Industrial fire brigades ask us for a machine that goes in where crews can't stand. We need a radio-controlled, battery-powered tracked firefighting robot with a water cannon, fed by a hose from outside.

1. Volume and cost: 60 a year. Factory cost under USD 18,000 each, with no more than USD 10,000 of dedicated tooling in all.
2. Water: 40 L/s at 8 bar, and safe at 10 bar. Throw at least 50 m. The hose has a Storz 75 (B) coupling. Brigades' own nozzles have a 2.5 inch NH thread.
3. Aim: 25° to each side, and from level to 75°. Either sweep takes under 10 s. The aim must hold without power, and be movable by hand.
4. Footing: it works unanchored. A snagged hose may pull rearward at 1,700 N without damage.
5. Travel: 1.4 m/s on the flat, single flights of stairs at 30°, and 100 kg of payload on its deck.
6. Size: it passes a doorway 800 mm clear and fits a vehicle bay 1,400 mm long and 1,250 mm high. At most 240 kg unladen.
7. Surroundings: IP64, wading to 150 mm, grit and salt. Close to a fire, it must protect itself from radiant heat while water is connected.
8. Power: 48 V, to suit our chargers, and 1,760 W of rated drive power. A mission is two hours, with half an hour of driving in short runs.
9. Control: the operator sees the way ahead and along the jet. A bystander can stop it.
10. Service: battery and running gear are changed with hand tools. A dead robot can be hauled out by rope. Leave fixing points for side guards, which some buyers order.
11. We are a special-vehicle maker with our own machining, fabrication and assembly. Foundries, forges, moulders, extruders, gear cutters, coaters and electronics houses are within a day's drive.

## Design

**The jet sets the loads**

At 8 bar water leaves at √(2 × 800,000 / 1,000) = 40 m/s, so 40 L/s pushes back with 40 × 40 = 1,600 N. At 10 bar it is 2,000 N. A 200 kg robot weighs only 1,960 N, so recoil rules the layout.

The heaviest ground load is robot, payload and an upright jet: 2,940 + 2,000 = 4.9 kN. On a stair edge I let one axle take half of it, 2.5 kN.

**Standing up to a low jet**

A level 40 L/s jet, 598 mm above the floor, tips with 2,000 × 0.598 = 1,200 N m. The weight resists with about 1,960 × 0.28 = 550 N m, taken from mid-hull to the last wheel. Ballast against sliding alone would bring the robot to about 440 kg.

So the flow is set beforehand, by washers under the nozzle's baffle, and the controller must keep the barrel above a floor:

- 40 L/s from 41° upward
- 27 L/s from 30°
- 13 L/s from level, which tips with 650 × 0.598 = 390 N m

At 10 bar and 41° the tracks need a friction of 1,510 / (1,960 + 1,310) = 0.46.

**Choices weighed at the brief's limits**

| Question | What loses, and why | Choice |
|---|---|---|
| Barrel position | Tilt swivel on the centre, barrel 108 mm beside it: 2,000 × 0.108 = 216 N m on the pan drive | Swivel to the side, barrel on the centre, so recoil has no arm about pan or tilt |
| Holding the aim | Spur gears need a brake on each axis, out in the wet | Single-start worm, lead angle 4.3°, which locks itself |
| Track motors | In line across the hull: 2 × (96 + 200) = 592 mm, in 417 mm | Right-angle reducers, motors lengthwise |
| Wheel mounting | Fixed axles pass every stair edge into the hull | Four sprung arms a side; two carry two-axle bogies, so six stations need four springs |
| Cover | A moulded shell takes much of the tooling money and softens near a fire | Folded, welded 1.52 mm steel |

**From hose to nozzle**

The waterway is at least 65 mm up to the nozzle: 12 m/s and 0.07 MPa of velocity head. At 50 mm it would be 20 m/s and 0.21 MPa. The nozzle needs 0.040 / 40 = 1,000 mm². Its 5.2 mm ring gap at 66 mm mean diameter gives about 1,080 mm². A three-blade vane behind it straightens the flow after the bends, and a sliding sleeve changes jet to fog.

The riser stands on a 4.76 mm stainless bridge, bolted to the hull's rims, so recoil bypasses the thin cover. A branch feeds a sprinkler on the tower, whose twelve 2.5 mm jets wet deck, monitor and tracks.

**One swivel, used twice**

Pan and tilt share housing, spigot and gears. Each spigot turns in two 75 × 95 mm bearings, 61 mm between centres. An upright jet 145 mm ahead of the pan axis loads each with 2,000 × 145 / 61 = 4.8 kN. Water thrust adds up to 3.9 kN along the axis on the upper one. Its equivalent load is 0.6 × 4.8 + 0.5 × 3.9 = 4.8 kN, against about 14 kN static rating.

The tilt drive lifts an estimated 5 kg at 0.17 m, 8 N m, plus seal drag. The gearmotor gives 1.6 × 60 × 0.38 = 36 N m. A handwheel on each worm moves the aim 6° a turn.

**Pulling 300 kg upstairs**

The 14-tooth sprocket on 50 mm pitch has a cord radius of 111.4 mm. At 30° the laden robot needs 300 × 9.81 × 0.5 = 1,470 N, or 82 N m a side. Each 880 W motor gives 2.8 × 20 × 0.9 = 50 N m continuously and 120 N m for a minute. That covers a flight, but not dragging a long charged hose, which must be laid dry.

At 120 N m the hub's key sees 83 MPa. The two 6206 bearings are only 24 mm apart, so a peak pull of 1,077 N puts 3.2 kN on the outer one, before track tension.

**Making sixty a year**

| Pieces | Material | Process and what it asks |
|---|---|---|
| Hull, bulkheads, cradles | mild steel S235 | laser, fold, weld; flat facets |
| Cover, tower | steel DC01 | the same |
| Lid, electronics shelf | aluminium 5052-H32 | laser; the lid is folded |
| Frame plates | S235, 6.35 mm | laser; pin holes reamed |
| Arm and bogie cheeks | S355, 4.76 mm | laser, welded to turned hubs |
| Sprockets | wear steel 450 HB | laser; no machined teeth |
| Drive shafts; hubs | 42CrMo4; C45 | turned; keyseats milled, hubs broached |
| Wheels, idlers, caps, spigots | aluminium 6061-T6 | turned; round shapes |
| Gooseneck, elbow, swivel housings | aluminium A356 | sand cast; draft and machining stock |
| Pipe, riser, bridge | stainless 304 | sawn, turned or folded, then welded |
| Worms; wheels | stainless 303; phosphor bronze | turned; wheel teeth ball-milled to wrap the worm |

Sand patterns cost far less than permanent dies, which 60 sets a year wouldn't repay. Tracks, motors, reducers, battery, bearings, radios, cameras and valve are bought.

**Power, cables and the stop**

The 48 V, 60 Ah battery feeds a 100 A fuse, a switch with a 70 A breaker and a contactor through 16 mm² cable; 10 mm² branches go on to two motor drivers. Converters give 24 V to the monitor, and 12 V to lamps, radios, cameras and valve. The stop button, 650 mm up on the tower's back, drops the contactor and the monitor's motor relay, and the track brakes fall in. Monitor leads loop from one deck entry with slack for both axes. Each of the monitor's motors and switches has its own plug.

**Building and reaching it**

Weld and coat the hull. Lay the gearmotors in their cradles, then fit the final drives from outside. Add shelf, lid, pipework, cover and track frames, and lever the tracks on. The monitor follows, and the battery is raised through the belly last.

Battery, tracks and final drives come off from outside. Radios need the monitor unbolted and the cover lifted, a price of the one-piece cover.

**Check against the brief**

| Need | Verdict |
|---|---|
| Cost, tooling | Not costed, and to be priced before release; folded cover, sand castings and the shared swivel serve it |
| 40 L/s, 10 bar, 50 m | Nozzle area sized; flow, pressure and throw to be tested |
| Hose and nozzle threads | Met: Storz 75 on G2 1/2; 2.5 inch NH |
| Aim | Range met: ±30°, 0 to 85°. **Missed at full flow below 41°**, and ballast would break the 240 kg limit. Would 27 L/s from 30° and 13 L/s from level serve your brigades? |
| Sweep; hold; by hand | 5 s and 8.5 s by rated speed; worm holds while friction exceeds tan 4.3° = 0.075; hold under a shaking jet and hand effort to be tested |
| Footing | To be tested on wet floors; needs 0.46, and 1,510 × 0.111 / 2 = 84 N m from each track's brake, 4.2 at the motor, where its rating is still to be specified |
| 1,700 N hose pull | 283 N on each of six bridge screws; proof pull to be made. At 1,700 × 0.364 = 620 N m about the last wheel, against 550, a pull on the coupling may lift the nose. So a two-legged strop, to be packed with the robot but not in the model yet, must take it from the hose to the tow eyes, 162 mm up: 1,700 × 0.162 = 275 N m, and 1,700 × 0.1 × 0.2 = 34 more as the legs slope to the floor. The legs are wire rope, 1.2 m from eye to hose, on 1 t shackles. A webbing loop grips the hose 1.3 m behind the coupling, which leaves about 120 mm of slack. Grip, slack and the legs' clearance from the tracks are to be tested. This holds on the flat. On 30° stairs the weight matches these 309 N m only if its centre lies no more than 0.17 m up: 1,960 × (0.28 × 0.87 - 0.17 × 0.5) = 310. With the monitor on top it lies higher, so a snag there can tip the robot backward, and it mustn't pull a hose on stairs until the strop has a link that senses the pull and stops the tracks in time. A level jet would add 390 and lift the nose after all, so the jet must be shut while the robot drives |
| 1.4 m/s | Met by gearing: 3,000 / 20 = 150 rpm gives 1.75 m/s, held to 1.6 m/s |
| 30° stairs | Torque met for a minute. Step edges 170 / 0.5 = 340 mm apart leave the track's 549 mm flat run on one edge at times, so it can pitch back: the balance must be worked out, and the run lengthened if it fails. Grip and balance to be tested; not yet safe with a hose in tow |
| 100 kg payload | To be tested; two posts hold only the crown's front edge, and the rear needs its own if it sags |
| Doorway, bay | Met: 700 mm wide; 1,195 mm long with barrel level; about 1,095 mm to the aerial tips |
| 240 kg | About 200 kg; to be weighed |
| IP64, wading, heat | Gaskets, lip seals and sprinkler provided; to be tested, as are grit in the unsealed arm pivots and salt where stainless screws meet aluminium |
| 48 V, 1,760 W | Met: 2 × 880 W |
| Two hours | Met on energy: 1,760 / 0.8 × 0.5 h + 336 W × 2 h = 1.8 of 2.9 kWh. The sealed hull has no fan, so heat is to be tested |
| Sight, stop | Two cameras and a video radio are aboard; the handset is still to be chosen and the view to be tested. The jet camera comes off with our nozzle, so a brigade's own needs a camera bracket on the elbow. The button stops tracks and monitor. **Missed for the water**, which is shut at the supply |
| Service, hauling, guards | Battery and running gear met, with the robot on blocks; guards met, with four posts a side. Two tow eyes; the thin rear wall behind them needs a proof pull above 2,940 × (0.5 + 0.87) = 4,030 N, since a dead robot's brakes are on and it may have to be skidded, laden, up 30° stairs at a friction of up to 1 |

The weakest point is procedural: the flow setting entered on the handset must match the washers fitted, or a brigade's own nozzle, and the handwheel can lower the barrel past its floor. A motorised main valve, downstream of the sprinkler's branch and led by a flow meter and the tilt encoder, must hold the flow to what the barrel's angle allows, and close by itself when the stop is pressed. The robot mustn't pull a hose, even a dry one, without the strop, before the strop is tested, or on stairs before it has its pull-sensing link, nor work with water until this valve is fitted and tested; a closing time that keeps up with the handwheel without a pressure surge in the hose, and the valve's room, weight and cost, have still to be worked out. The model doesn't yet have this valve.

design.py (build123d, millimetres) builds the pieces and their assembly, and ends with product, the parts list, where each made piece names the folder of its shop programs. Its other words: bodies: what moves as one, the first standing still; joins: how the copies of a body hold; joints: a tree, each at 0 in the pose drawn; stops: copies that meet at the end of a range; loops: pins that close a linkage; couples: gears, screws, belts and cables; rolls: how it runs on the floor; springs: their two ends; order: each copy with the way it comes from, and how far; show: about six seconds of the product at work; along: threaded on before the wire is fixed; carries: the load of its use; yearly: how many are made in a year; spec: the ratings, loads, sizes and flows of such a product; drives: what moves each axis; tools: tool points with their payload; harnesses: wires and cables with their ends, holds and runs, cut to length. Part 1 of 5:

FILE: design.py
"""Tracked firefighting robot with a pan and tilt water monitor. x: to its left, y: to its rear, z: up."""

from math import acos, asin, atan2, cos, degrees, dist, hypot, pi, radians, sin, tan

from build123d import *


# Sheet and plate
SKIN_T, LID_T, BELLY_T, WALL_T, CHEEK_T, PLATE_T, HEAVY_T = 1.52, 2.28, 3.04, 3.42, 4.76, 6.35, 12.7
SKIN_BEND, LID_BEND, HULL_BEND, BRIDGE_BEND = 1.6, 2.5, 3.5, 6
SEAM, DRAFT = 0.3, 1.2  # root gap of a weld; degrees on a casting

# Threads: major diameter to pitch
G_HALF, G_INLET, NH_OUTLET, RISER_THREAD = 20.96, 75.18, 77.9, 85  # G1/2, G2 1/2, 2.5 inch NH, M85x2
PITCH = {3: 0.5, 4: 0.7, 5: 0.8, 6: 1, 8: 1.25, 10: 1.5, 12: 1.75, G_HALF: 1.814, G_INLET: 2.309, NH_OUTLET: 3.387, RISER_THREAD: 2}
CLEAR = {3: 3.4, 4: 4.5, 5: 5.5, 6: 6.6, 8: 9, 10: 11, 12: 13.5}

# Hull
HULL_X, HULL_FRONT, HULL_REAR, HULL_FLOOR, HULL_TOP, RIM = 212, -442, 460, 96, 318, 30
BOW, STERN = (32, 84), (30, 34)  # run and rise of the sloped ends
INNER_X, FLOOR_Z = HULL_X - WALL_T, HULL_FLOOR + BELLY_T
POSTS = [(-242, 242), (-39, 242), (190, 242)]
POST_D, POST_PILOT, POST_TAP, POST_PAD_D = 32, 20, 28, 110
SHELF_Z, SHELF_T, BULKHEAD_Y, BULKHEAD_LIP = 248, CHEEK_T, (-365, 85), 28
BATTERY, BATTERY_Y, BATTERY_FOOT = (310, 400, 146), -158, (352, 380, 3)
BATTERY_FEET, WELD_STUD = [(x, BATTERY_Y + y) for x in (-167, 167) for y in (-170, 0, 170)], (6, 16)
WELL, WELL_Y, TRAY, TRAY_SCREW = (360, 442), sum(BULKHEAD_Y) / 2, (414, 508), (194, 241)  # the belly's opening
TRAY_SCREWS = [(TRAY_SCREW[0] * i / 2, WELL_Y + TRAY_SCREW[1] * (k / 2.5 - 1)) for i in range(-2, 3) for k in range(6)
               if abs(i) == 2 or k in (0, 5)]
SHELF_SCREW_X, SHELF_SCREW_IN, LEDGE_SCREW_Y = 150, 17, 418
DRAIN_AT, DRAIN_D, DRAIN_PILOT, WEEP_D, WEEP_Z = (0, 300), 22, 17, 3, 5.5
TOW_X, TOW_FOOT, TOW_EYE, TOW_HOLE = 180, (134, 224), (28, 162), 24
GASKET_T, GASKET_SET = 2, 1.4  # closed-cell EPDM, free and squeezed down to the rivet nuts' heads
LID_Z, LEDGE_Z, BATTERY_Z = HULL_TOP + GASKET_SET, SHELF_Z - GASKET_SET, HULL_FLOOR - GASKET_SET
LID_TOP = LID_Z + LID_T
RIM_X = HULL_X - 19
RIM_YS, RIM_FRONT_XS, RIM_REAR_XS = (-390, -60, 90, 240, 390), (-162, -54, 54, 162), (-162, 162)
RIM_FRONT, RIM_REAR = HULL_FRONT + 19, HULL_REAR - 19
FUSE_PORT, FUSE_PORT_AT, FUSE_COVER, FUSE_GASKET_T = (92, 76), (-112, 366), (128, 112), 1.2  # in the lid, under the hatch
FUSE_COVER_SCREWS = [(x, y) for x in (-56, 0, 56) for y in (-46, 46)]

# Cover, by its inner faces
COVER_X, COVER_FRONT, COVER_REAR, SKIRT_Z = 213.5, -473, 462, 318
BROW, RIDGE_START, CROWN_Z, CROWN_Y = (97, 424), (88, -404, 456), 482, (-114, 48)
SHOULDER_Z, HIP, TAIL_Z, SADDLE = 403, (216, 444), 416, (70, 300)
COVER_SCREW_YS, COVER_SCREW_Z, COVER_PLAY = (-310, 30, 350), 338, 0.4
LAMP_X, LAMP_Z, LAMP_D, EYE_X, CAMERA_D, RANGER_D = 115, 370, 52, 30, 18, 30
SOUND_SLOTS = [(60, 20), (68, 30), (76, 20)]  # x, length
VENT_COUNT, VENT_START, VENT_PITCH, VENT_W = 11, 91, 19, 5
GILL_Y, GILL_ZS = 180, (388, 396, 404, 412)
TOWER_X, TOWER_BEVEL, TOWER_TOP = 43.5, 11, 758
TOWER_FOOT_Y, TOWER_KNEE, TOWER_ROOF_Y = (114, 279), (104, 637), (161, 257)
TOWER_SCREWS = [(x, y) for x in (-54, 54) for y in (125, 195, 265)]
HATCH, HATCH_Y = (410, 152), 381
HATCH_SCREWS = [(x, y) for x in (-196, 196) for y in (322, 384, 446)]
ANTENNAS, BEACON_AT = [(155, 434), (-155, 434), (155, 358)], (155, 276)
DECK_POSTS, DECK_POST_D, DECK_POST_PILOT, DECK_POST_TAP = [(x, -105) for x in (-80, 80)], 14, 8, 10
CROWN_SCREWS, CROWN_PLATE, CROWN_PLATE_Y, HAND_HOLE = [(x, -35) for x, _ in DECK_POSTS], (174, 84), -70, (140, 72)
RISER_HOLE, RISER_COLLAR_D = 126, 131  # the cover lifts off over the riser flange

# Running gear: places as (y, z), widths from the track's middle
TRACK_X, TRACK_W, BAND_T, LUG_H, HORN_H = 287, 126, 12, 11, 16
TRACK_PITCH, TRACK_LINKS, SPROCKET_TURN = 50, 47, -2.5
WHEEL_D, WHEEL_W, WHEEL_IN, WHEEL_CAP_D, WHEEL_PCD, WHEEL_TAP = 90, 25, 30, 60, 46, 9
WHEEL_Z = WHEEL_D / 2 + BAND_T + LUG_H
WHEELS = [(-366, 110), *[(y, WHEEL_Z) for y in (-259, -132, 2, 126, 290)]]
ROLLER, IDLER, SPROCKET = (-53, 337), (-412, 248), (400, 192)
IDLER_D, IDLER_W, IDLER_CAP_D, IDLER_PCD, IDLER_TAP = 170, 21, 90, 75, 12.5
IDLER_SLIDE, IDLER_BODY, IDLER_TRAVEL = 25, 32, (-14, 22)  # takes up 22 mm of track, or slackens it by 33
WHEEL_DISH, IDLER_HUB_W, WHEEL_CAP_T, IDLER_CAP_T = 2, 24.5, 5, 5.5
AXLE_D, WHEEL_HUB_D, HUB_SEAL_T, RING_SINK = 20, 44, 4.5, 0.5
WHEEL_NOSE, ROLLER_NOSE = -8.5, -1.5  # inner ends of the hubs; the idler's is like the roller's
IDLER_RELIEF, FLAT_HEAD = (60, 3), (18, 3)  # the idlers pass over the ends of the first arm's pin
PIN_GRIP, PIN_SHIM = 56.4, (12, 18, 1)  # head to circlip: 55 of frame, 0.32 of powder, and a shim picked to suit the plates
SPROCKET_TIP, SPROCKET_TEETH, SPROCKET_PCD, SPROCKET_CAP_D = 115, 14, 104, 122
SPROCKET_ROOT = round(SPROCKET_TEETH * TRACK_PITCH / (2 * pi) - BAND_T / 2, 1)
FRAME_OUT, ARM_OUT, BOGIE_OUT = 27.5, 20, 14  # outer faces of the plates
FRAME_IN = FRAME_OUT - PLATE_T
PIVOTS = [(-347, 185), (-214, 199), (-31, 199), (133, 199)]
STRUT_FEET = [(-303, 135), (-139, 135), (50, 135), (210, 135)]
STRUT_L, STRUT_LEAN, STRUT_STROKE = 112, 15, 14  # on its bump stop the last axle is 10 mm clear of the sprocket
STRUT_HEADS = [(y + STRUT_L * sin(radians(STRUT_LEAN)), z + STRUT_L * cos(radians(STRUT_LEAN))) for y, z in STRUT_FEET]
BOGIES = {0: ((-307, 100), WHEELS[0:2]), 2: ((64, 102), WHEELS[3:5])}  # arm: pivot, wheels
BOGIE_SWING, BOGIE_STOP = {0: (-12, 0), 2: (-14, 8)}, (12, 6)  # degrees between its stops; their radii at root and tip
ARM_TIPS = [BOGIES[0][0], WHEELS[2], BOGIES[2][0], WHEELS[5]]
GUARD_POSTS, GUARD_POST_L = [(-306, 287), (-177, 274), (26, 274), (155, 287)], 28
SPACERS, SPACER_D = [(-290, 314), (-177, 314), *GUARD_POSTS[1:]], 12
PIN_D, BUSH_D, HUB_D, EYE_D, GUIDE_D = 12, 16, 22, 24, 22
BUSH_FIT, BUSH_PLAY, REAMED_OVER = 0.09, 0.2, 0.03  # a bore closes by pressing or anodising
FLANGE_BUSH = (14, 12, 20, 1)  # outside, length, flange and its thickness
SPRING_D, SPRING_WIRE, SPRING_COILS, SPRING_FREE, SPRING_FITTED, SPRING_SEAT = 35, 6, 5.5, 76, 72, 23  # 98 N/mm
BLOCK_Y, BLOCK_T, BLOCK_TAP, TENSION_BORE = -326, 19, 12, 12.5
BLOCK_SCREWS = [GUARD_POSTS[0], *[(y, z) for y in (-273, -256) for z in (268, 289)]]

# Bearings: bore, outside, width, outside of the inner ring
B6001, B6004, B6202 = (12, 28, 8, 17.1), (20, 42, 12, 27), (15, 35, 11, 21.4)
B6206, B6815 = (30, 62, 16, 40.2), (75, 95, 10, 81.4)
SEAT_FIT, JOURNAL_FIT = 0.02, 0.01  # N7 and k5, for sealed bearings with C3 play
AXLE_FIT = 0.01  # g6, for inner rings that stand still under their load

# Final drive, along its axis from the hull's outer face
DRIVE_PILOT, DRIVE_PCD, DRIVE_FLANGE, DRIVE_L, DRIVE_RING = 76, 94, (120, 8), 48, 110  # the O-ring lies round the screws
REDUCER_PILOT, REDUCER_PCD, REDUCER_TURN, HEAD_POCKET = 4, 91, 22, (11.5, 4)  # the reducer's own screws lie under the flange
SHAFT_END_D, SHAFT_IN, SHAFT_COLLAR, SHAFT_TAP = 25, -80, 8, 24
HUB_BORE, HUB_PILOT, HUB_RING, SHAFT_SEAL = 29.98, 56, 46, (45, 55, 7)  # the hub is warmed to 100 C, and pressed onto the shaft
HUB_ACCESS = 20  # the housing's screws, their washers and the driver pass through the hub's flange
REDUCER_KEY, DRIVE_KEY = (8, 7, 70, 4), (8, 7, 40, 4)  # width, height, length, depth in the shaft; 52 and 83 MPa at 120 N m
SHAFT_KEYS = {"Reducer key": (REDUCER_KEY, SHAFT_END_D, -42.5), "Drive key": (DRIVE_KEY, B6206[0], 57.5)}  # shaft, middle
CRADLE_W, CRADLE_X, CRADLE_YS = 90, 148, (235, 372)
SPROCKET_IN = TRACK_X - HULL_X - HEAVY_T / 2
SPROCKET_OUT = SPROCKET_IN + HEAVY_T
DRIVE_BEARINGS = (-WALL_T, -WALL_T + B6206[2] + SHAFT_COLLAR)
HUB_START, HUB_END, BOLT_SEAL_T = DRIVE_BEARINGS[1] + B6206[2], SPROCKET_OUT - 1.5, 1.5
SPROCKET_CAP_H, SPROCKET_SCREW, HUB_FLANGE_T = 14, 8, 9
REDUCER, REDUCER_RATIO, MOTOR, MOTOR_D = (100, 96), 20, (86, 200), 84

# Pipework
PIPE_D, PIPE_WALL, PIPE_Z, PIPE_END = 76.2, 3, 364, 470
PAN_Y, PAN_Z, RISER_D, RISER_FOOT, RISER_FLANGE_T = -183, 620, 94, 84, 24
BRIDGE_W, BRIDGE_Z, BRIDGE_SCREWS = 174, 448, (-55, 0, 55)
STRAP_SCREW_X = 110
SPRAY_Y, SPRAY_Z, BRANCH_HOLE, VALVE_Z, VALVE_L, PIPE_THREAD_L = 214, 781, 22, 420, 66, 13
BRANCHES, GAUGE_L = [(0, SPRAY_Y), (90, 10)], 48  # angle and y of the spray valve and the pressure sensor
RISER_LAND, LOCK_POCKET = (86, 9), (4, 3)  # diameter and length

# Swivel: z along the water from the worm's plane, y toward the worm, x toward the handwheel
CAST_BORE, CAST_STOCK, CAST_FILLET = 68, 2.5, 2
WATERWAY, NECK_D, FLANGE_D, FLANGE_T, FLANGE_PCD, PILOT = 65, 80, 120, 9, 107, (86, 2)
FLANGE_ANGLES = (60, 120, 240, 300)  # from the plane of the bend
SWIVEL_IN, SWIVEL_OUT, HOUSING_Z, HOUSING_LIP = -50, 53, (-44, 42), (88, 37)
LOWER_BEARING_Z, NOSE_D, NOSE_SPAN, NOSE_RING_Z, SLIDE_FIT = -34, 70, (-50, -41.5), -46, 0.03
LEAK_PORT, LEAK_D, LIP_SEAL_T = (252, -40.5), 2.5, 4  # angle and height of the drain behind the water seal
GREASE_PORT = (170, 5)
OVERRUN, STOP_PIN, STOP_SLOT, STOP_SLOT_ANGLES = 3, (6, 16), (8, 5), {"pan": 180, "tilt": 0}  # hard stops
MODULE, WHEEL_TEETH, WHEEL_FACE, WORM_D, WORM_Y, WORM_HALF = 1.5, 60, 14, 20, 55.2, 17
TOOTH_FACE, THROAT_R = 11, 10.2  # the wheel's teeth wrap 65 degrees of the worm; the radius of their throat
LEAD_ANGLE = degrees(asin(MODULE / WORM_D))
WORM_LEAD = pi * MODULE / cos(radians(LEAD_ANGLE))
BACKLASH = 0.2
BARREL_D, BARREL_X, CAP_END, CAP_PCD = 46, (-50, 62), -88, 37
WORM_BEARINGS, WORM_END, WORM_PIN = (-42, 56), 128, 120
SPUR_TEETH, SPUR_X, SPUR_FACE, GEAR_KEY = 36, 86, 12, (4, 4, 14, 2.5)
SPIGOT_KEY, SPIGOT_KEY_Z, KEY_RUN_IN = (6, 4, 32, 2.5), -7.5, 20  # its seat is open toward the nose
MOTOR_Y = WORM_Y + MODULE * SPUR_TEETH
CASE_H, CASE_L, CASE_FLOOR, CASE_POCKET = 70, 38, 8, 60
CASE_SCREWS = [(WORM_Y + y, z) for y in (-14, 14) for z in (-18, 18)]
CASE_LID_SCREWS = [(y, z) for y in (WORM_Y - 28, MOTOR_Y + 28) for z in (-28, 28)]
GEARMOTOR_D, GEARMOTOR_L, GEARMOTOR_PCD, GEARMOTOR_PILOT = 60, 147, 44, 28
SWITCH_Z, SWITCH_L, SWITCH_PORTS = -17, 12, {"pan": (178, 196), "tilt": (285, 320)}
SWITCH_LEAD = 5  # degrees by which a sensor trips before its magnet faces it
PAN_RANGE, TILT_RANGE, ELEVATION = (-30, 30), (0, 85), 45
TILT_X, TILT_Y, TILT_Z, WORM_SLOPE = -108, -328, 598, 18
NECK_TOP, NECK_BENDS, NECK_OUT = 769, (62, 123, 50), -210
NECK_SLOPE = degrees(atan2(NECK_TOP - TILT_Z, PAN_Y - TILT_Y))
HANDWHEEL_D, HANDWHEEL_X, LONG_SHAFT_L, LONG_SHAFT_D = 110, 110, 218, 12.7

# Nozzle, along the barrel from the tilt axis
ELBOW_BEND, ELBOW_END, NIPPLE_END, BODY_START, BODY_END = 50, 70, 104, 88, 272
SLEEVE_D, SLEEVE_S, SLEEVE_STROKE, SLEEVE_PIN, SLEEVE_RINGS = 98, (195, 302), 25, 235, (250, 262)
VANE_D, VANE_S, BAFFLE_S, BAFFLE_TAP = 72, (106.5, 124.5), (264, 313), 21
SHIM_T, SHIMS = 2, 2  # washers under the baffle, which set the flow
COLLAR_S, COLLAR_T, COLLAR_D = 111, 18, 100
ACTUATOR_R, ACTUATOR_TURN, ACTUATOR_SCREW, ACTUATOR_PAD = 68, -9, 12, 52
GUN_CAMERA_R, GUN_CAMERA_D, GUN_CAMERA_PCD = 80, 22, 33

# Electrics
SHELF_W, SHELF_YS, SHELF_TOP = 350, (-394, 428), SHELF_Z + SHELF_T
BUS_AT, BUS_FEET = (0, 45), [(-43, 0), (43, 0)]
SHELF_GROMMETS, SHELF_HOLE, MAIN_D = {"plus": (-58, 232), "minus": (-22, 150)}, 14, 8
DRIVERS_AT, DRIVER_FEET = [(125, 200), (-125, 200)], [(x, y) for x in (-36, 36) for y in (-76, 78)]
CONVERTERS_AT, CONVERTER_FEET = {24: ((-125, -220), 0), 12: ((-55, -70), 90)}, [(-42, 0), (42, 0)]
FUSES_AT = {"Fuse 100 A": ((-82, 352), 0), "Charge fuse": ((-148, 383), 0), "Charge diode": ((125, 380), 90)}
FUSE_FEET = [(0, -36), (0, 36)]
CONTACTOR_AT, CONTACTOR_FEET = (-5, 235), [(0, -39), (0, 39)]
BOARD, BOARD_LIFT, BOARDS_AT = (110, 70, 1.6), 12, {"Control board": (95, -70), "Monitor board": (95, -330)}
BOARD_FEET = [(x, y) for x in (-50, 50) for y in (-30, 30)]
SHELF_TIES = {"charge 1": ((20, 385), 90), "charge 2": ((-108, 405), 90), "24 V": ((-45, -330), 90), "link": ((128, -200), 0),
              "feed 1": ((44, 260), 0), "feed 2": ((44, 140), 0), "feed 3": ((56, 24), 0), "feed 4": ((-70, 21), 90),
              "feed 5": ((-135, -90), 0),
              "drive 1": ((80, 45), 0), "drive 2": ((68, 190), 0), "drive 4": ((-55, 74), 90)}
CORD_D, TRUNK_D = 4.5, 8  # jackets of the cables that pass the lid, one to a gland
LID_TIES, TIE_MOUNT, LOOP_D = {"Front": ((-45, -185), -60), "Rear": ((105, -15), 90)}, (19, 4.5), 12  # under the lid: spot, heading
GLANDS = {**{name: (25 * k - 50, -280) for k, name in enumerate(("right", "ranger", "sounder", "left"))},
          **{name: (25 * k + 55, 70) for k, name in enumerate(("valve", "video", "radio", "beacon", "gauge"))}}
TRUNK_GLAND_AT, BREATHER_AT, STOP_SOCKET_AT, STOP_Z = (72, -205), (-120, -20), (135, 315), 650
DECK_GLAND_AT, DECK_GLAND_D, DECK_BORES, GROMMET_HOLE = (73, -214), 22, {6.3: (-2, -1.5), CORD_D: (4, 2.5)}, 30
REAR_FITTINGS = {"Main switch": (-75, 285), "Charge socket": (135, 285), "Control fuse": (5, 285), "Monitor fuse": (55, 285)}
PANEL_THREAD, MOUNT_THREAD, SWITCH_RING = 22, 12, 32  # IEC 60947-5-1 panel hole
RADIOS_AT, RADIO_FEET = {"Control radio": (140, 215), "Video radio": (80, 290)}, [(0, -46), (0, 46)]
SOUNDER_AT, SOUNDER_FEET = (70, -395), [(-24, 0), (24, 0)]

# Standard parts
CAP_HEAD = {3: (5.5, 2.5), 4: (7, 3), 5: (8.5, 4), 6: (10, 5), 8: (13, 6), 12: (18, 10)}  # ISO 4762: head, key
BUTTON_HEAD = {4: (7.6, 2.2, 2.5), 5: (9.5, 2.75, 3), 6: (10.5, 3.3, 4), 8: (14, 4.4, 5)}  # ISO 7380: head, height, key
NUT_H = 10.8  # ISO 4032 M12
RING_GROOVE = (3, 1.5)  # width and depth
SHOULDER_SCREW = {10: (8, 13, 16, 7, 5), 12: (10, 16, 18, 9, 6)}  # ISO 7379: thread, its length, head, height, key
CIRCLIP = {12: (11.5, 1, 15.5), 15: (14.3, 1, 19), 20: (19, 1.2, 23.6), 75: (72, 2.5, 81)}  # DIN 471: groove, thickness, outside
RIVET_NUT = {4: (6, 9, 0.8, 4, 13), 6: (9, 13, GASKET_SET, 5, 16)}  # closed end: shank, head, its height, thread from and to
CLINCH = {4: (5.4, 7.9, 2), 6: (8.7, 11, 4)}  # shank, body, height

# Sockets of the boards: the net on each pin
FRONT_PINS = ["+LEFT", "LAMP_L", "+RIGHT", "LAMP_R", "+NOSE", "SOUNDER", "+NOSE", "GND", "RANGE"]
REAR_PINS = ["+VIDEO", "GND", "TX", "RX", "GND", "+12V", "BEACON", "+BEACON", "VALVE", "+VALVE", "+GAUGE", "GND", "PRESSURE"]
DRIVE_PINS, STOP_BUTTON_PINS = ["CANH", "CANL", "GND", "CANH", "CANL", "GND", "COIL", "RUN"], ["+STOP", "RUN"]
LINK_PINS = ["CANH", "CANL", "GND", "RUN"]
AXIS_PINS = {axis: [f"{axis}_A", f"{axis}_B", "SENSE24", "GND", f"{axis}_Q1", f"{axis}_Q2", f"{axis}_LO", "GND", f"{axis}_HI", "GND"]
             for axis in ("PAN", "TILT")}
NOZZLE_PINS = ["JET_A", "JET_B"]

ADD, CUT = Mode.ADD, Mode.SUBTRACT
MIDDLE = ((0, 0),)


# Features: each adds to, or cuts from, the part that is being built

def polar(r, angle, about=(0, 0)):
    return about[0] + r * cos(radians(angle)), about[1] + r * sin(radians(angle))


def ring(pcd, count, start=45, about=(0, 0)):
    return [polar(pcd / 2, start + 360 * k / count, about) for k in range(count)]


def spread(feet, places, turn=0):
    """The feet of a unit, at each of its places."""
    return [tuple(Vector(foot).rotate(Axis.Z, turn) + Vector(place))[:2] for place in places for foot in feet]


def radial(angle, z=0):
    """A plane on the z axis that looks outward at this angle; its x runs along the axis."""
    return Plane((0, 0, z), x_dir=(0, 0, 1), z_dir=(*polar(1, angle), 0))


def pad(sketch, z0, z1, on=Plane.XY, mode=ADD):
    extrude(on.offset(z0) * sketch, z1 - z0, dir=on.z_dir, mode=mode)


def rod(d, z0, z1, spots=MIDDLE, on=Plane.XY, mode=ADD):
    with BuildSketch() as circles:
        with Locations(*spots):
            Circle(d / 2)
    pad(circles.sketch, z0, z1, on, mode)


def holes(d, z0, z1, spots=MIDDLE, on=Plane.XY):
    rod(d, z0, z1, spots, on, CUT)


def block(w, h, z0, z1, spots=MIDDLE, r=0, on=Plane.XY, mode=ADD):
    with BuildSketch() as outline:
        with Locations(*spots):
            RectangleRounded(w, h, r) if r else Rectangle(w, h)
    pad(outline.sketch, z0, z1, on, mode)


def slot(length, w, z0, z1, spots=MIDDLE, angle=0, on=Plane.XY, mode=CUT):
    with BuildSketch() as outline:
        with Locations(*spots):
            SlotOverall(length, w, rotation=angle)
    pad(outline.sketch, z0, z1, on, mode)


def hexagon(flats, z0, z1, spots=MIDDLE, on=Plane.XY, mode=ADD):
    with BuildSketch() as outline:
        with Locations(*spots):
            RegularPolygon(flats / 2, 6, major_radius=False)
    pad(outline.sketch, z0, z1, on, mode)


def rounded(corners):
    """A sketch through corners (x, y) or (x, y, radius)."""
    with BuildSketch() as outline:
        Polygon(*[c[:2] for c in corners], align=None)
        for x, y, r in (c for c in corners if len(c) == 3):
            fillet(outline.vertices().sort_by_distance((x, y, 0))[0], r)
    return outline.sketch


def spun(corners, on=Plane.XY, mode=ADD):
    """Revolves a half section given as (diameter, z) or (diameter, z, chamfer)."""
    at = [Vector(c[0] / 2, c[1]) for c in corners]
    points = []
    for k, c in enumerate(corners):
        near = (at[k - 1], at[(k + 1) % len(at)])
        points += [at[k] + (n - at[k]).normalized() * c[2] for n in near] if len(c) == 3 else [at[k]]
    section = Plane(on.origin, x_dir=on.x_dir, z_dir=-on.y_dir) * rounded([(p.X, p.Y) for p in points])
    revolve(section, Axis(on.origin, on.z_dir), mode=mode)


def drafted(d, z0, z1, on=Plane.XY, mode=ADD):
    """A cast disc, parted on y = 0. Its faces rise from z0 and z1 at the rim to a ridge on the parting."""
    r, rise = d / 2 + 1, d / 2 * tan(radians(DRAFT))
    roof = Solid.extrude(Face(Wire.make_polygon([(-r, y, z) for y, z in ((-r, z0), (0, z0 - rise), (r, z0), (r, z1), (0, z1 + rise),
            (-r, z1))])), (2 * r, 0, 0))
    add(on * (roof & Solid.make_cylinder(d / 2, z1 - z0 + 10, Plane.XY.offset(z0 - 5))), mode=mode)


def drill_point(d):
    return d / 2 / tan(radians(59))


def tap_drill(d):
    return round(d - PITCH[d] + 0.01, 1)


def tapped(d, z, depth, spots=MIDDLE, on=Plane.XY):
    """Blind threads from the face at z, downward if depth is negative, drilled three pitches deeper."""
    way, core = (1 if depth > 0 else -1), tap_drill(d)
    floor = z + depth + way * 3 * PITCH[d]
    for spot in spots:
        axis = Plane(on.from_local_coords(spot), on.x_dir, on.z_dir)
        spun([(0, z), (d, z), (d, z + depth), (core, z + depth), (core, floor), (0, floor + way * drill_point(core))], axis, CUT)


def ring_groove(d, z, way):
    """For an O-ring of 2 mm cord, in the face at z."""
    width, depth = RING_GROOVE
    spun([(d - width, z), (d + width, z), (d + width, z + way * depth), (d - width, z + way * depth)], mode=CUT)


def bearing_seat(bearing):
    return round(bearing[1] - SEAT_FIT, 2)


def journal(bearing):
    return round(bearing[0] + JOURNAL_FIT, 2)


def keyseat(key, shaft_d, z):
    width, _, length, depth = key
    slot(length, width, shaft_d / 2 - depth, shaft_d, on=radial(0, z))


def keyway_top(key, bore):
    return bore / 2 - key[3] + key[1] + 0.3


def keyway(key, bore, z0, z1):
    top = keyway_top(key, bore)
    block(top, key[0], z0, z1, [(top / 2, 0)], mode=CUT)


def belt_line(circles, grow=0):
    """Straights and arcs, anticlockwise round circles (x, y, r)."""
    pairs = zip(circles, circles[1:] + circles[:1])
    leave = [degrees(atan2(b[1] - a[1], b[0] - a[0]) - acos((a[2] - b[2]) / dist(a[:2], b[:2]))) for a, b in pairs]
    edges = []
    for k, c in enumerate(circles):
        after, start = circles[(k + 1) % len(circles)], leave[k - 1]
        sweep_angle = (leave[k] - start) % 360
        edges.append(Edge.make_three_point_arc(*[polar(c[2] + grow, start + sweep_angle * f, c) for f in (0, 0.5, 1)]))
        edges.append(Edge.make_line(polar(c[2] + grow, leave[k], c), polar(after[2] + grow, leave[k], after)))
    return edges


def wrapped(circles, grow=0):
    return Face(Wire(belt_line(circles, grow)))


def flank(teeth, radii, helix=0, shift=0):
    """Degrees from the middle of an involute tooth of 20 degrees to its flank, at each radius. shift: of the cutter, outward."""
    pitch_r = MODULE * teeth / 2 / cos(radians(helix))
    pressure = atan2(tan(radians(20)), cos(radians(helix)))
    rolls = [acos(min(pitch_r * cos(pressure) / r, 1)) for r in radii]
    half = pi / 2 / teeth + (shift * tan(pressure) - BACKLASH / 2) / pitch_r
    return [degrees(half + tan(pressure) - pressure - tan(roll) + roll) for roll in rolls]


def gear_outline(teeth):
    """A spur gear, its first tooth on +x."""
    root, tip = MODULE * (teeth / 2 - 1.25), MODULE * (teeth / 2 + 1)
    radii, edges = (root, (root + tip) / 2, tip), []
    halves = flank(teeth, radii)
    for k in range(teeth):
        rise, fall = ([polar(r, 360 * k / teeth + side * half) for r, half in zip(radii, halves)] for side in (-1, 1))
        edges += [Edge.make_three_point_arc(*rise), Edge.make_line(rise[2], fall[2]), Edge.make_three_point_arc(*fall[::-1]),
                  Edge.make_line(fall[0], polar(root, 360 * (k + 1) / teeth - halves[0]))]
    return Face(Wire(edges))


class Folded:
    """Sheet metal from flat facets that share edges. The metal lies on the side of the first facet that `out` points to."""

    def __init__(self, facets, out, t, r=0):
        self.t, self.r, self.bends = t, r, []
        sharp = [[Vector(p) for p in facet] for facet in facets]
        if self.normal(sharp[0]).dot(Vector(out)) < 0:
            sharp[0].reverse()
        hinges = []
        for k, facet in enumerate(sharp[1:], 1):
            parent, p, q = next((j, p, q) for j in range(k) for p, q in self.sides(sharp[j]) if p in facet and q in facet)
            if (p, q) in self.sides(facet):
                facet.reverse()
            hinges.append((parent, k, p, (q - p).normalized()))
        self.normals, self.facets = [self.normal(f) for f in sharp], sharp
        for parent, child, p, along in hinges:
            n, m = self.normals[parent], self.normals[child]
            angle = degrees(atan2(n.cross(m).dot(along), n.dot(m)))
            setback = (r if angle > 0 else r + t) * tan(radians(abs(angle) / 2))
            self.trim(parent, p, n.cross(along), setback)
            self.trim(child, p, along.cross(m), setback)
            self.bends.append(dict(parent=parent, child=child, along=along, angle=angle,
                                   start=p + n.cross(along) * setback, end=p + along.cross(m) * setback))
        for bend in self.bends:
            spans = [[(v - bend[edge]).dot(bend["along"])
                      for v in self.facets[bend[facet]] if (v - bend[edge]).cross(bend["along"]).length < 1e-4]
                     for facet, edge in (("parent", "start"), ("child", "end"))]
            low, high = max(map(min, spans)), min(map(max, spans))
            bend.update(start=bend["start"] + bend["along"] * low, end=bend["end"] + bend["along"] * low, length=high - low)

    @staticmethod
    def sides(facet):
        return list(zip(facet, facet[1:] + facet[:1]))

    @classmethod
    def normal(cls, facet):
        return sum((p.cross(q) for p, q in cls.sides(facet)), Vector()).normalized()

    def trim(self, k, origin, inward, amount):
        kept = []
        for p, q in self.sides(self.facets[k]):
            a, b = (p - origin).dot(inward) - amount, (q - origin).dot(inward) - amount
            kept += [p] * (a >= 0) + ([p + (q - p) * (a / (a - b))] if a * b < 0 else [])
        self.facets[k] = kept

    def build(self):
        solids = [Solid.extrude(Face(Wire.make_polygon(f)), n * self.t) for f, n in zip(self.facets, self.normals)]
        for bend in self.bends:
            n, p, along = self.normals[bend["parent"]], bend["start"], bend["along"]
            q = p + along * bend["length"]
            axis = Axis(p - n * self.r, along) if bend["angle"] > 0 else Axis(p + n * (self.r + self.t), -along)
            solids.append(Solid.revolve(Face(Wire.make_polygon([p, q, q + n * self.t, p + n * self.t])), abs(bend["angle"]), axis))
        add(solids)


def strip(stations):
    """Facets of a sheet that is folded about lines along x, through stations (half width, y, z)."""
    return [[(-a[0], *a[1:]), a, b, (-b[0], *b[1:])] for a, b in zip(stations, stations[1:])]


def handed(facets, side):
    return [[(side * x, y, z) for x, y, z in facet] for facet in facets]


# Hull

def hull_profile(inset):
    front, rear, floor = HULL_FRONT + inset, HULL_REAR - inset, HULL_FLOOR + inset
    return [(front, HULL_FLOOR + BOW[1]), (front + BOW[0], floor), (rear - STERN[0], floor), (rear, HULL_FLOOR + STERN[1])]


def belly_sheet():
    profile, top = hull_profile(BELLY_T), HULL_TOP - BELLY_T
    corner_x, rim_x = INNER_X - HULL_BEND - SEAM, HULL_X - RIM - 2 * SEAM
    stations = [(rim_x, HULL_FRONT + RIM, top), (corner_x, profile[0][0], top), *[(INNER_X, *p) for p in profile],
                (corner_x, profile[-1][0], top), (rim_x, HULL_REAR - RIM, top)]
    facets = strip(stations)
    for k, (y, z) in ((1, profile[0]), (5, profile[-1])):
        half = [(INNER_X, y, z), (INNER_X, y, top - HULL_BEND - 1), (corner_x, y, top - HULL_BEND - 1), (corner_x, y, top)]
        facets[k] = half + handed([half], -1)[0][::-1]
    return Folded([facets[k] for k in (3, 2, 4, 1, 5, 0, 6)], (0, 0, -1), BELLY_T, HULL_BEND)


END_RIM_SCREWS = [(x, RIM_FRONT) for x in RIM_FRONT_XS] + [(x, RIM_REAR) for x in RIM_REAR_XS]
STRAP_SCREWS = [(x, RIM_REAR) for x in (-STRAP_SCREW_X, STRAP_SCREW_X)]


def side_rim_screws(side):
    return [(side * RIM_X, y) for y in (*RIM_YS, *[PAN_Y + y for y in BRIDGE_SCREWS])]


def make_belly():
    with BuildPart() as belly:
        belly_sheet().build()
        holes(RIVET_NUT[6][0], HULL_TOP - BELLY_T, HULL_TOP, END_RIM_SCREWS + STRAP_SCREWS)
        holes(DRAIN_PILOT + 0.3, HULL_FLOOR, FLOOR_Z, [DRAIN_AT])
        block(*WELL, HULL_FLOOR, FLOOR_Z, [(0, WELL_Y)], 10, mode=CUT)
        holes(RIVET_NUT[6][0], HULL_FLOOR, FLOOR_Z, TRAY_SCREWS)
        holes(PANEL_THREAD + 0.4, -HULL_REAR, BELLY_T - HULL_REAR, REAR_FITTINGS.values(), Plane.XZ)
    return belly.part


def drain_boss_blank():
    with BuildPart() as blank:
        spun([(0, 0), (DRAIN_PILOT, 0, 0.5), (DRAIN_PILOT, BELLY_T), (DRAIN_D, BELLY_T), (DRAIN_D, 11, 0.5), (0, 11)])
    return blank.part


def make_drain_boss():
    with BuildPart() as boss:
        add(drain_boss_blank())
        holes(10, 0, 11)  # M10x1
        holes(WEEP_D, -DRAIN_D, DRAIN_D, on=radial(0, WEEP_Z))
    return boss.part


def hull_side_sheet(side):
    top = HULL_TOP - WALL_T
    edge = [(INNER_X, HULL_REAR, top), (INNER_X, HULL_FRONT, top)]
    wall = edge + [(INNER_X, *p) for p in hull_profile(0)]
    mitre_x, mitre = INNER_X - HULL_BEND - 0.1, WALL_T + HULL_BEND
    rim = edge + [(mitre_x, HULL_FRONT + mitre, top), (HULL_X - RIM, HULL_FRONT + RIM, top), (HULL_X - RIM, HULL_REAR - RIM, top),
                  (mitre_x, HULL_REAR - mitre, top)]
    return Folded(handed([wall, rim], side), (side, 0, 0), WALL_T, HULL_BEND)


def make_hull_side(side):
    through = (side * INNER_X, side * HULL_X)
    with BuildPart() as wall:
        hull_side_sheet(side).build()
        holes(POST_PILOT + 0.3, *through, POSTS, Plane.YZ)
        holes(DRIVE_PILOT + 0.3, *through, [SPROCKET], Plane.YZ)
        holes(CLEAR[8], *through, ring(DRIVE_PCD, 4, about=SPROCKET), Plane.YZ)
        holes(CLEAR[6], *through, ring(REDUCER_PCD, 4, side * REDUCER_TURN, SPROCKET), Plane.YZ)
        holes(RIVET_NUT[6][0], HULL_TOP - WALL_T, HULL_TOP, side_rim_screws(side))
    return wall.part


POST_L = TRACK_X - FRAME_OUT - HULL_X


def make_post_pad():  # spreads a post's moment over the wall
    with BuildPart() as doubler:
        rod(POST_PAD_D, 0, PLATE_T)
        holes(POST_PILOT + 0.3, 0, PLATE_T)
    return doubler.part


def frame_post_blank():
    with BuildPart() as blank:
        spun([(0, -3), (POST_PILOT, -3, 0.5), (POST_PILOT, PLATE_T), (50, PLATE_T), (50, PLATE_T + 5), (POST_D, PLATE_T + 12),
              (POST_D, POST_L, 1), (0, POST_L)])
    return blank.part


def make_frame_post():  # the three of a side are tapped through one jig after welding
    with BuildPart() as post:
        add(frame_post_blank())
        tapped(12, POST_L, -POST_TAP)
    return post.part


def make_tow_eye():
    (low, high), (reach, eye_z) = TOW_FOOT, TOW_EYE
    with BuildPart() as eye:
        pad(rounded([(0, low), (2 * reach, low, 24), (2 * reach, eye_z + 16, 24), (8, high), (0, high)]), 0, HEAVY_T)
        holes(TOW_HOLE, 0, HEAVY_T, [TOW_EYE])
    return eye.part


def bulkhead_sheet():
    half, top = INNER_X, LEDGE_Z - BELLY_T
    return Folded(strip([(half, BELLY_T, FLOOR_Z), (half, BELLY_T, top), (half, BULKHEAD_LIP, top)]), (0, -1, 0), BELLY_T,
                  HULL_BEND)


BULKHEAD_SCREWS = [(x, SHELF_SCREW_IN) for x in (-SHELF_SCREW_X, SHELF_SCREW_X)]
LEDGE_SCREWS = [(x, LEDGE_SCREW_Y) for x in (-28, 30)]  # between the fittings of the rear wall


def make_bulkhead():
    with BuildPart() as bulkhead:
        bulkhead_sheet().build()
        block(100, 85, -BELLY_T, 0, [(x, 172) for x in (-130, 0, 130)], 20, Plane.XZ, CUT)
        holes(RIVET_NUT[6][0], LEDGE_Z - BELLY_T, LEDGE_Z, BULKHEAD_SCREWS)
    return bulkhead.part


def cradle_sheet():
    half, (front, rear), floor = CRADLE_W / 2, CRADLE_YS, FLOOR_Z + BELLY_T
    facets = strip([(half, front, SPROCKET[1] - MOTOR_D / 2 - SEAM), (half, front, floor), (half, rear, floor),
                    (half, rear, SPROCKET[1] - REDUCER[0] / 2 - SEAM)])
    return Folded([facets[k] for k in (1, 0, 2)], (0, 0, -1), BELLY_T, HULL_BEND)


def make_motor_cradle():  # motor and reducer slide on its edges up to the wall, and wait there for their screws
    with BuildPart() as cradle:
        cradle_sheet().build()
        block(CRADLE_W - 30, 90, FLOOR_Z, FLOOR_Z + BELLY_T, [(0, sum(CRADLE_YS) / 2)], 10, mode=CUT)
    return cradle.part


def ledge_sheet():
    y, top = HULL_REAR - 2 * BELLY_T, LEDGE_Z - BELLY_T
    return Folded(strip([(75, LEDGE_SCREW_Y - 12, top), (75, y, top), (75, y, top - 25)]), (0, 0, 1), BELLY_T, HULL_BEND)


def make_ledge():
    with BuildPart() as ledge:
        ledge_sheet().build()
        holes(RIVET_NUT[6][0], LEDGE_Z - BELLY_T, LEDGE_Z, LEDGE_SCREWS)
    return ledge.part


def make_battery_tray():  # shuts the belly, and is lowered with the pack bolted on it
    with BuildPart() as tray:
        block(*TRAY, 0, BELLY_T, [(0, WELL_Y)], 13)
        holes(7, 0, BELLY_T, TRAY_SCREWS)
    return tray.part


def make_tray_gasket():
    with BuildPart() as gasket:
        block(*TRAY, 0, GASKET_T, [(0, WELL_Y)], 13)
        block(*WELL, 0, GASKET_T, [(0, WELL_Y)], 10, mode=CUT)
        holes(RIVET_NUT[6][1] + 0.5, 0, GASKET_T, TRAY_SCREWS)
    return gasket.part


def make_fuse_cover():
    with BuildPart() as cover:
        block(*FUSE_COVER, 0, LID_T, r=8)
        holes(CLEAR[4], 0, LID_T, FUSE_COVER_SCREWS)
    return cover.part


def make_fuse_gasket():
    with BuildPart() as gasket:
        block(*FUSE_COVER, 0, FUSE_GASKET_T, r=8)
        block(*FUSE_PORT, 0, FUSE_GASKET_T, r=10, mode=CUT)
        holes(RIVET_NUT[4][1] + 0.2, 0, FUSE_GASKET_T, FUSE_COVER_SCREWS)
    return gasket.part


FUSE_COVER_NUTS = spread(FUSE_COVER_SCREWS, [FUSE_PORT_AT])
LID_HOLES = END_RIM_SCREWS + STRAP_SCREWS + side_rim_screws(1) + side_rim_screws(-1)
LID_NUTS = spread(RADIO_FEET, RADIOS_AT.values()) + spread(SOUNDER_FEET, [SOUNDER_AT])
HULL_L, HULL_MID = HULL_REAR - HULL_FRONT, (HULL_REAR + HULL_FRONT) / 2


def make_lid_gasket():
    with BuildPart() as gasket:
        block(2 * INNER_X, HULL_L, 0, GASKET_T, [(0, HULL_MID)], 5)
        block(2 * (HULL_X - RIM), HULL_L - 2 * RIM, 0, GASKET_T, [(0, HULL_MID)], 5, mode=CUT)
        holes(RIVET_NUT[6][1] + 0.5, 0, GASKET_T, LID_HOLES)
    return gasket.part


def lid_sheet():
    x, top = COVER_X - LID_T - COVER_PLAY, COVER_SCREW_Z + 13
    edge = [(x, HULL_FRONT, LID_TOP), (x, HULL_REAR, LID_TOP)]
    lip = edge + [(x, HULL_REAR, top), (x, HULL_FRONT, top)]
    return Folded([edge + handed([edge], -1)[0][::-1], lip, *handed([lip], -1)], (0, 0, -1), LID_T, LID_BEND)


def make_lid():
    with BuildPart() as lid:
        lid_sheet().build()
        holes(7, LID_Z, LID_TOP, LID_HOLES)
        holes(CLINCH[6][0], -COVER_X, COVER_X, [(y, COVER_SCREW_Z) for y in COVER_SCREW_YS], Plane.YZ)
        holes(12.4, LID_Z, LID_TOP, [*GLANDS.values(), BREATHER_AT])
        holes(16.4, LID_Z, LID_TOP, [TRUNK_GLAND_AT, STOP_SOCKET_AT])
        holes(RIVET_NUT[4][0], LID_Z, LID_TOP, LID_NUTS + FUSE_COVER_NUTS)
        block(*FUSE_PORT, LID_Z, LID_TOP, [FUSE_PORT_AT], 10, mode=CUT)
    return lid.part


# Cover and tower

BROW_CORNER, HIP_CORNER = (BROW[0], COVER_FRONT, BROW[1]), (COVER_X, *HIP)
VALLEY = Vector(HIP_CORNER) - Vector(BROW_CORNER)
VENT_PLANE = Plane(BROW_CORNER, x_dir=VALLEY, z_dir=VALLEY.cross(Vector(RIDGE_START) - Vector(BROW_CORNER)))
CROWN = [tuple(VENT_PLANE.intersect(Axis((0, y, CROWN_Z), (1, 0, 0)))) for y in CROWN_Y]
TAIL_PLANE = Plane((0, *HIP), x_dir=(1, 0, 0), z_dir=(0, HIP[1] - TAIL_Z, COVER_REAR - HIP[0]))


def height(plane, y):
    return plane.origin.Z - (y - plane.origin.Y) * plane.z_dir.Y / plane.z_dir.Z


def slope_spots(plane, spots):
    """Places in plan, as they lie on a sloping deck."""
    return [(x, (y - plane.origin.Y) / plane.y_dir.Y) for x, y in spots]


SADDLE_CORNER = (*SADDLE, height(TAIL_PLANE, SADDLE[1]))
BACK_PLANE = Plane((0, CROWN_Y[1], CROWN_Z), x_dir=(1, 0, 0), z_dir=(0, CROWN_Z - SADDLE_CORNER[2], SADDLE[1] - CROWN_Y[1]))
HIP_EDGE = Vector(SADDLE_CORNER) - Vector(HIP_CORNER)
HIP_PLANE = Plane(HIP_CORNER, x_dir=HIP_EDGE, z_dir=HIP_EDGE.cross(Vector(CROWN[1]) - Vector(HIP_CORNER)))
FACE_PLANE = Plane((0, COVER_FRONT, LAMP_Z), x_dir=(1, 0, 0), z_dir=(0, -1, 0))
FORE_PLANE = Plane((0, *RIDGE_START[1:]), x_dir=(1, 0, 0), z_dir=(0, RIDGE_START[2] - CROWN_Z, CROWN_Y[0] - RIDGE_START[1]))


def deck_sheet():
    half = [(COVER_X, COVER_FRONT, SKIRT_Z), (COVER_X, COVER_FRONT, SHOULDER_Z), BROW_CORNER]
    face = half + handed([half], -1)[0][::-1]
    return Folded([face, *strip([BROW_CORNER, RIDGE_START, *CROWN, SADDLE_CORNER])], (0, -1, 0), SKIN_T, SKIN_BEND)


def make_deck():
    with BuildPart() as deck:
        deck_sheet().build()
        holes(LAMP_D + 0.5, 0, SKIN_T, [(-LAMP_X, 0), (LAMP_X, 0)], FACE_PLANE)
        holes(CAMERA_D + 0.5, 0, SKIN_T, [(-EYE_X, 0)], FACE_PLANE)
        holes(RANGER_D + 0.5, 0, SKIN_T, [(EYE_X, 0)], FACE_PLANE)
        for x, length in SOUND_SLOTS:
            slot(length, 3, 0, SKIN_T, [(-x, 0), (x, 0)], 90, FACE_PLANE)
        holes(RISER_HOLE, 0, SKIN_T, slope_spots(FORE_PLANE, [(0, PAN_Y)]), FORE_PLANE)
        holes(DECK_GLAND_D + 0.4, 0, SKIN_T, slope_spots(FORE_PLANE, [DECK_GLAND_AT]), FORE_PLANE)
        holes(5, CROWN_Z, CROWN_Z + SKIN_T, DECK_POSTS)
        holes(CLINCH[4][0], CROWN_Z, CROWN_Z + SKIN_T, CROWN_SCREWS)
        block(*HAND_HOLE, CROWN_Z, CROWN_Z + SKIN_T, [(0, CROWN_PLATE_Y)], 12, mode=CUT)
        block(72, 135, 0, SKIN_T, slope_spots(BACK_PLANE, [(0, 196)]), 10, BACK_PLANE, CUT)
        holes(CLINCH[4][0], 0, SKIN_T, slope_spots(BACK_PLANE, TOWER_SCREWS), BACK_PLANE)
    return deck.part


def make_crown_plate():  # over the hand hole to the monitor's plug
    with BuildPart() as plate:
        block(*CROWN_PLATE, 0, SKIN_T, [(0, CROWN_PLATE_Y)], 6)
        holes(CLEAR[4], 0, SKIN_T, DECK_POSTS + CROWN_SCREWS)
    return plate.part


def rear_deck_sheet():
    half = [SADDLE_CORNER, HIP_CORNER, (COVER_X, COVER_REAR, TAIL_Z)]
    top = half + handed([half], -1)[0][::-1]
    return Folded([top, *strip([half[2], (COVER_X, COVER_REAR, SKIRT_Z)])], (0, 0, 1), SKIN_T, SKIN_BEND)

def make_rear_deck():
    with BuildPart() as deck:
        rear_deck_sheet().build()
        block(2 * SADDLE[0], 2 * SEAM, 0, SKIN_T, slope_spots(TAIL_PLANE, [(0, SADDLE[1])]), on=TAIL_PLANE, mode=CUT)
        block(HATCH[0] - 46, HATCH[1] - 16, 0, SKIN_T, slope_spots(TAIL_PLANE, [(0, HATCH_Y)]), 10, TAIL_PLANE, CUT)
        holes(CLINCH[4][0], 0, SKIN_T, slope_spots(TAIL_PLANE, HATCH_SCREWS), TAIL_PLANE)
        holes(PANEL_THREAD + 0.4, 0, SKIN_T, slope_spots(TAIL_PLANE, [BEACON_AT]), TAIL_PLANE)
        slot(PIPE_D + 104, PIPE_D + 4, -COVER_REAR - SKIN_T, -COVER_REAR, [(0, PIPE_Z - 50)], 90, Plane.XZ)
    return deck.part


def cover_side_sheet(side):
    shoulder = (COVER_X, COVER_FRONT, SHOULDER_Z)
    wall = [(COVER_X, COVER_FRONT, SKIRT_Z), (COVER_X, COVER_REAR, SKIRT_Z), (COVER_X, COVER_REAR, TAIL_Z), HIP_CORNER, shoulder]
    return Folded(handed([wall, [shoulder, HIP_CORNER, BROW_CORNER]], side), (side, 0, 0), SKIN_T, SKIN_BEND)


def make_cover_side(side):
    through = (side * COVER_X, side * (COVER_X + SKIN_T))
    with BuildPart() as wall:
        cover_side_sheet(side).build()
        slot(26, 3, *through, [(GILL_Y, z) for z in GILL_ZS], on=Plane.YZ)
        holes(7, *through, [(y, COVER_SCREW_Z) for y in COVER_SCREW_YS], Plane.YZ)
    return wall.part


def flat_facet(plane, corners, lift):
    """A flat panel in its own plane; its lower edge is cut back to stand on the sheet next to it."""
    pad(rounded([tuple(plane.to_local_coords(Vector(c)))[:2] for c in corners]), 0, SKIN_T)
    block(2000, 2 * lift, 0, SKIN_T, mode=CUT)


def make_vent_panel():
    with BuildPart() as panel:
        flat_facet(VENT_PLANE, [BROW_CORNER, HIP_CORNER, CROWN[1], CROWN[0], RIDGE_START], 1)
        for k in range(VENT_COUNT):
            slot(14 + k, VENT_W, 0, SKIN_T, [(VENT_START + k * VENT_PITCH, 16 + 1.2 * k)], 65)
    return panel.part


def make_hip_panel():
    with BuildPart() as panel:
        flat_facet(HIP_PLANE, [HIP_CORNER, SADDLE_CORNER, CROWN[1]], 0.2)
    return panel.part


def make_hatch():
    local = Plane((0, HATCH_Y, 0), TAIL_PLANE.x_dir, TAIL_PLANE.z_dir)
    with BuildPart() as hatch:
        block(*HATCH, 0, SKIN_T, r=6)
        holes(CLEAR[4], 0, SKIN_T, slope_spots(local, HATCH_SCREWS))
        holes(MOUNT_THREAD + 0.4, 0, SKIN_T, slope_spots(local, ANTENNAS))
    return hatch.part


TOWER_SEAT = BACK_PLANE.offset(2 * SKIN_T)
TOWER_LINE = [(TOWER_FOOT_Y[0], height(TOWER_SEAT, TOWER_FOOT_Y[0]) + 0.5), TOWER_KNEE, (TOWER_ROOF_Y[0], TOWER_TOP)]
TOWER_HEEL = (TOWER_X, TOWER_FOOT_Y[1], height(TOWER_SEAT, TOWER_FOOT_Y[1]))
TOWER_NAPE = (TOWER_X, TOWER_ROOF_Y[1], TOWER_TOP)
TOWER_FRONT = [(TOWER_X - TOWER_BEVEL, *p) for p in TOWER_LINE]
TOWER_RISE = Vector(TOWER_NAPE) - Vector(TOWER_HEEL)
STOP_PLANE = Plane(Vector(0, *TOWER_HEEL[1:]) + TOWER_RISE * ((STOP_Z - TOWER_HEEL[2]) / TOWER_RISE.Z), x_dir=(1, 0, 0),
                   z_dir=(0, TOWER_RISE.Z, -TOWER_RISE.Y))


def tower_creases():
    """Where the bevels meet the side: the front's line, moved back by the bevel."""
    foot, knee, roof = (Vector(TOWER_X, *p) for p in TOWER_LINE)
    low, high = (Vector(0, d.Z, -d.Y).normalized() for d in (knee - foot, roof - knee))
    ways = ((foot, Vector(TOWER_HEEL) - foot, low), (knee, low + high, low), (roof, Vector(0, 1, 0), high))
    return [tuple(p + way * (TOWER_BEVEL / way.dot(n))) for p, way, n in ways]


def tower_front_sheet():
    return Folded(strip(TOWER_FRONT), (0, -1, 0), SKIN_T, SKIN_BEND)


def make_tower_front():
    with BuildPart() as front:
        tower_front_sheet().build()
    return front.part


def tower_back_sheet():
    half = [TOWER_NAPE, tower_creases()[2], TOWER_FRONT[2]]
    return Folded([*strip([TOWER_HEEL, TOWER_NAPE]), half + handed([half], -1)[0][::-1]], (0, 1, 0), SKIN_T, SKIN_BEND)


def make_tower_back():
    with BuildPart() as back:
        tower_back_sheet().build()
        holes(GROMMET_HOLE, TOWER_TOP, TOWER_TOP + SKIN_T, [(0, SPRAY_Y)])
        holes(PANEL_THREAD + 0.4, 0, SKIN_T, on=STOP_PLANE)
    return back.part


def tower_side_sheet(side):
    foot, knee, roof = tower_creases()
    crease = [foot, *(tuple(Vector(knee) + (Vector(end) - Vector(knee)).normalized() * 2 * SEAM) for end in (foot, roof)), roof]
    bevels = [[crease[2 * k], crease[2 * k + 1], TOWER_FRONT[k + 1], TOWER_FRONT[k]] for k in (0, 1)]
    return Folded(handed([[*crease, TOWER_NAPE, TOWER_HEEL], *bevels], side), (side, 0, 0), SKIN_T, SKIN_BEND)


def make_tower_side(side):
    with BuildPart() as wall:
        tower_side_sheet(side).build()
    return wall.part


def make_tower_foot():
    middle = slope_spots(BACK_PLANE, [(0, sum(TOWER_FOOT_Y) / 2)])
    with BuildPart() as foot:
        block(124, 184, 0, SKIN_T, middle, 8)
        block(72, 140, 0, SKIN_T, middle, 10, mode=CUT)
        holes(CLEAR[4], 0, SKIN_T, slope_spots(BACK_PLANE, TOWER_SCREWS))
    return foot.part


# Running gear

TRACK_WHEELS = [(*IDLER, IDLER_D / 2), *[(*WHEELS[k], WHEEL_D / 2) for k in (0, 1, 5)], (*SPROCKET, SPROCKET_ROOT),
                (*ROLLER, WHEEL_D / 2)]


def track_stations(phase):
    """Planes on the cords, a pitch apart: x along the track, z outward. Phase 0 falls on the sprocket's rearmost tooth."""
    edges = belt_line(TRACK_WHEELS, BAND_T / 2)
    cord_r, total = SPROCKET_ROOT + BAND_T / 2, sum(e.length for e in edges)
    entry = edges[8] @ 0
    start = sum(e.length for e in edges[:8]) + cord_r * (radians(SPROCKET_TURN) - atan2(entry.Y - SPROCKET[1], entry.X - SPROCKET[0]))
    for k in range(TRACK_LINKS):
        s = (start + (k + phase) * TRACK_PITCH) % total
        for edge in edges:
            if s <= edge.length:
                along = edge % (s / edge.length)
                yield Plane(edge @ (s / edge.length), x_dir=along, z_dir=(along.Y, -along.X, 0))
                break
            s -= edge.length


def make_track():
    edge, skin = TRACK_W / 2 - 0.5, BAND_T / 2

    def tapered(base, top, z0, z1, side, shift=0):
        return Solid.make_loft([Wire.make_polygon([(x + shift, side * y, z) for x, y in c]) for c, z in ((base, z0), (top, z1))],
                               True)

    lug_base = [(-16, 7.5), (25, 7.5), (25, 24), (15, 30), (15, edge), (-16, edge)]
    lug_top = [(-6, 9), (19, 9), (19, 18), (5, 26.4), (5, edge - 3), (-6, edge - 3)]
    horn_base, horn_top = [(-11, 8), (11, 8), (11, 29), (-11, 29)], [(-4, 11), (4, 11), (4, 22), (-4, 22)]
    blocks = [tapered(lug_base, lug_top, skin - 6, skin + LUG_H, side, 3 * side) for side in (-1, 1)]
    blocks += [tapered(horn_base, horn_top, 1 - skin, -skin - HORN_H, side) for side in (-1, 1)]
    window = Solid.make_box(25, 14, 2 * BAND_T, Plane((-12.5, -7, -BAND_T)))
    with BuildPart() as track:
        pad(wrapped(TRACK_WHEELS, BAND_T), -TRACK_W / 2, TRACK_W / 2)
        pad(wrapped(TRACK_WHEELS), -TRACK_W / 2, TRACK_W / 2, mode=CUT)
        add([station * window for station in track_stations(0)], mode=CUT, clean=False)
        add([station * solid for station in track_stations(0.5) for solid in blocks], clean=False)
    return track.part


FRAME_TOP = 297


def make_frame_plate():
    low, high, nose, tail = 216, FRAME_TOP, IDLER[0] - 54, 270
    outline = [(nose, IDLER[1] + 28, 14), (nose, IDLER[1] - 28, 14)]
    for y, z in PIVOTS:
        outline += [(y - 34, low, 10), (y - 14, z - 17, 14), (y + 14, z - 17, 14), (y + 34, low, 10)]
    outline += [(tail, low, 15), (tail, high, 15)]
    for (y, z), r in ((ROLLER, 20), (SPACERS[1], 11), (SPACERS[0], 11)):
        outline += [(y + r + 14, high, 8), (y + r, z + r, r), (y - r, z + r, r), (y - r - 14, high, 8)]
    with BuildPart() as plate:
        pad(rounded(outline + [(-365, high, 20)]), 0, PLATE_T)
        ahead, astern = IDLER_TRAVEL
        slot(IDLER_SLIDE + 0.5 + astern - ahead, IDLER_SLIDE + 0.5, 0, PLATE_T,
             [(IDLER[0] + (ahead + astern) / 2, IDLER[1])])
        holes(PIN_D, 0, PLATE_T, PIVOTS + STRUT_HEADS)
        holes(CLEAR[12], 0, PLATE_T, POSTS)
        holes(CLEAR[6], 0, PLATE_T, SPACERS + BLOCK_SCREWS)
        holes(AXLE_D, 0, PLATE_T, [ROLLER])
    return plate.part


def sleeve(bore, d, length, edge=0.5):
    """A turned tube about its middle."""
    with BuildPart() as tube:
        spun([(bore, -length / 2, edge), (d, -length / 2, edge), (d, length / 2, edge), (bore, length / 2, edge)])
    return tube.part


def make_post_spacer():
    return sleeve(CLEAR[12], 22, 2 * FRAME_IN)


def make_plate_spacer():
    with BuildPart() as spacer:
        spun([(0, -FRAME_IN), (SPACER_D, -FRAME_IN, 0.5), (SPACER_D, FRAME_IN, 0.5), (0, FRAME_IN)])
        for way in (-1, 1):
            tapped(6, way * FRAME_IN, -way * BLOCK_TAP)
    return spacer.part


def make_guard_post():
    with BuildPart() as post:
        spun([(CLEAR[6], 0), (SPACER_D, 0, 0.5), (SPACER_D, GUARD_POST_L, 0.5), (CLEAR[6], GUARD_POST_L)])
    return post.part


def make_pivot_pin():  # DIN 471 groove
    d, (head_d, head_t), (groove_d, clip_t, _) = PIN_D - 0.04, FLAT_HEAD, CIRCLIP[PIN_D]
    near = FRAME_OUT - PIN_GRIP
    far, end = near - clip_t - 0.1, FRAME_OUT + head_t
    with BuildPart() as pin:
        spun([(0, far - 1.5), (d, far - 1.5, 0.5), (d, far), (groove_d, far), (groove_d, near), (d, near), (d, FRAME_OUT),
              (head_d, FRAME_OUT), (head_d, end, 0.5), (0, end)])
    return pin.part


def arm_pins(k):
    return [STRUT_FEET[k]] + [ARM_TIPS[k]] * (k in BOGIES)
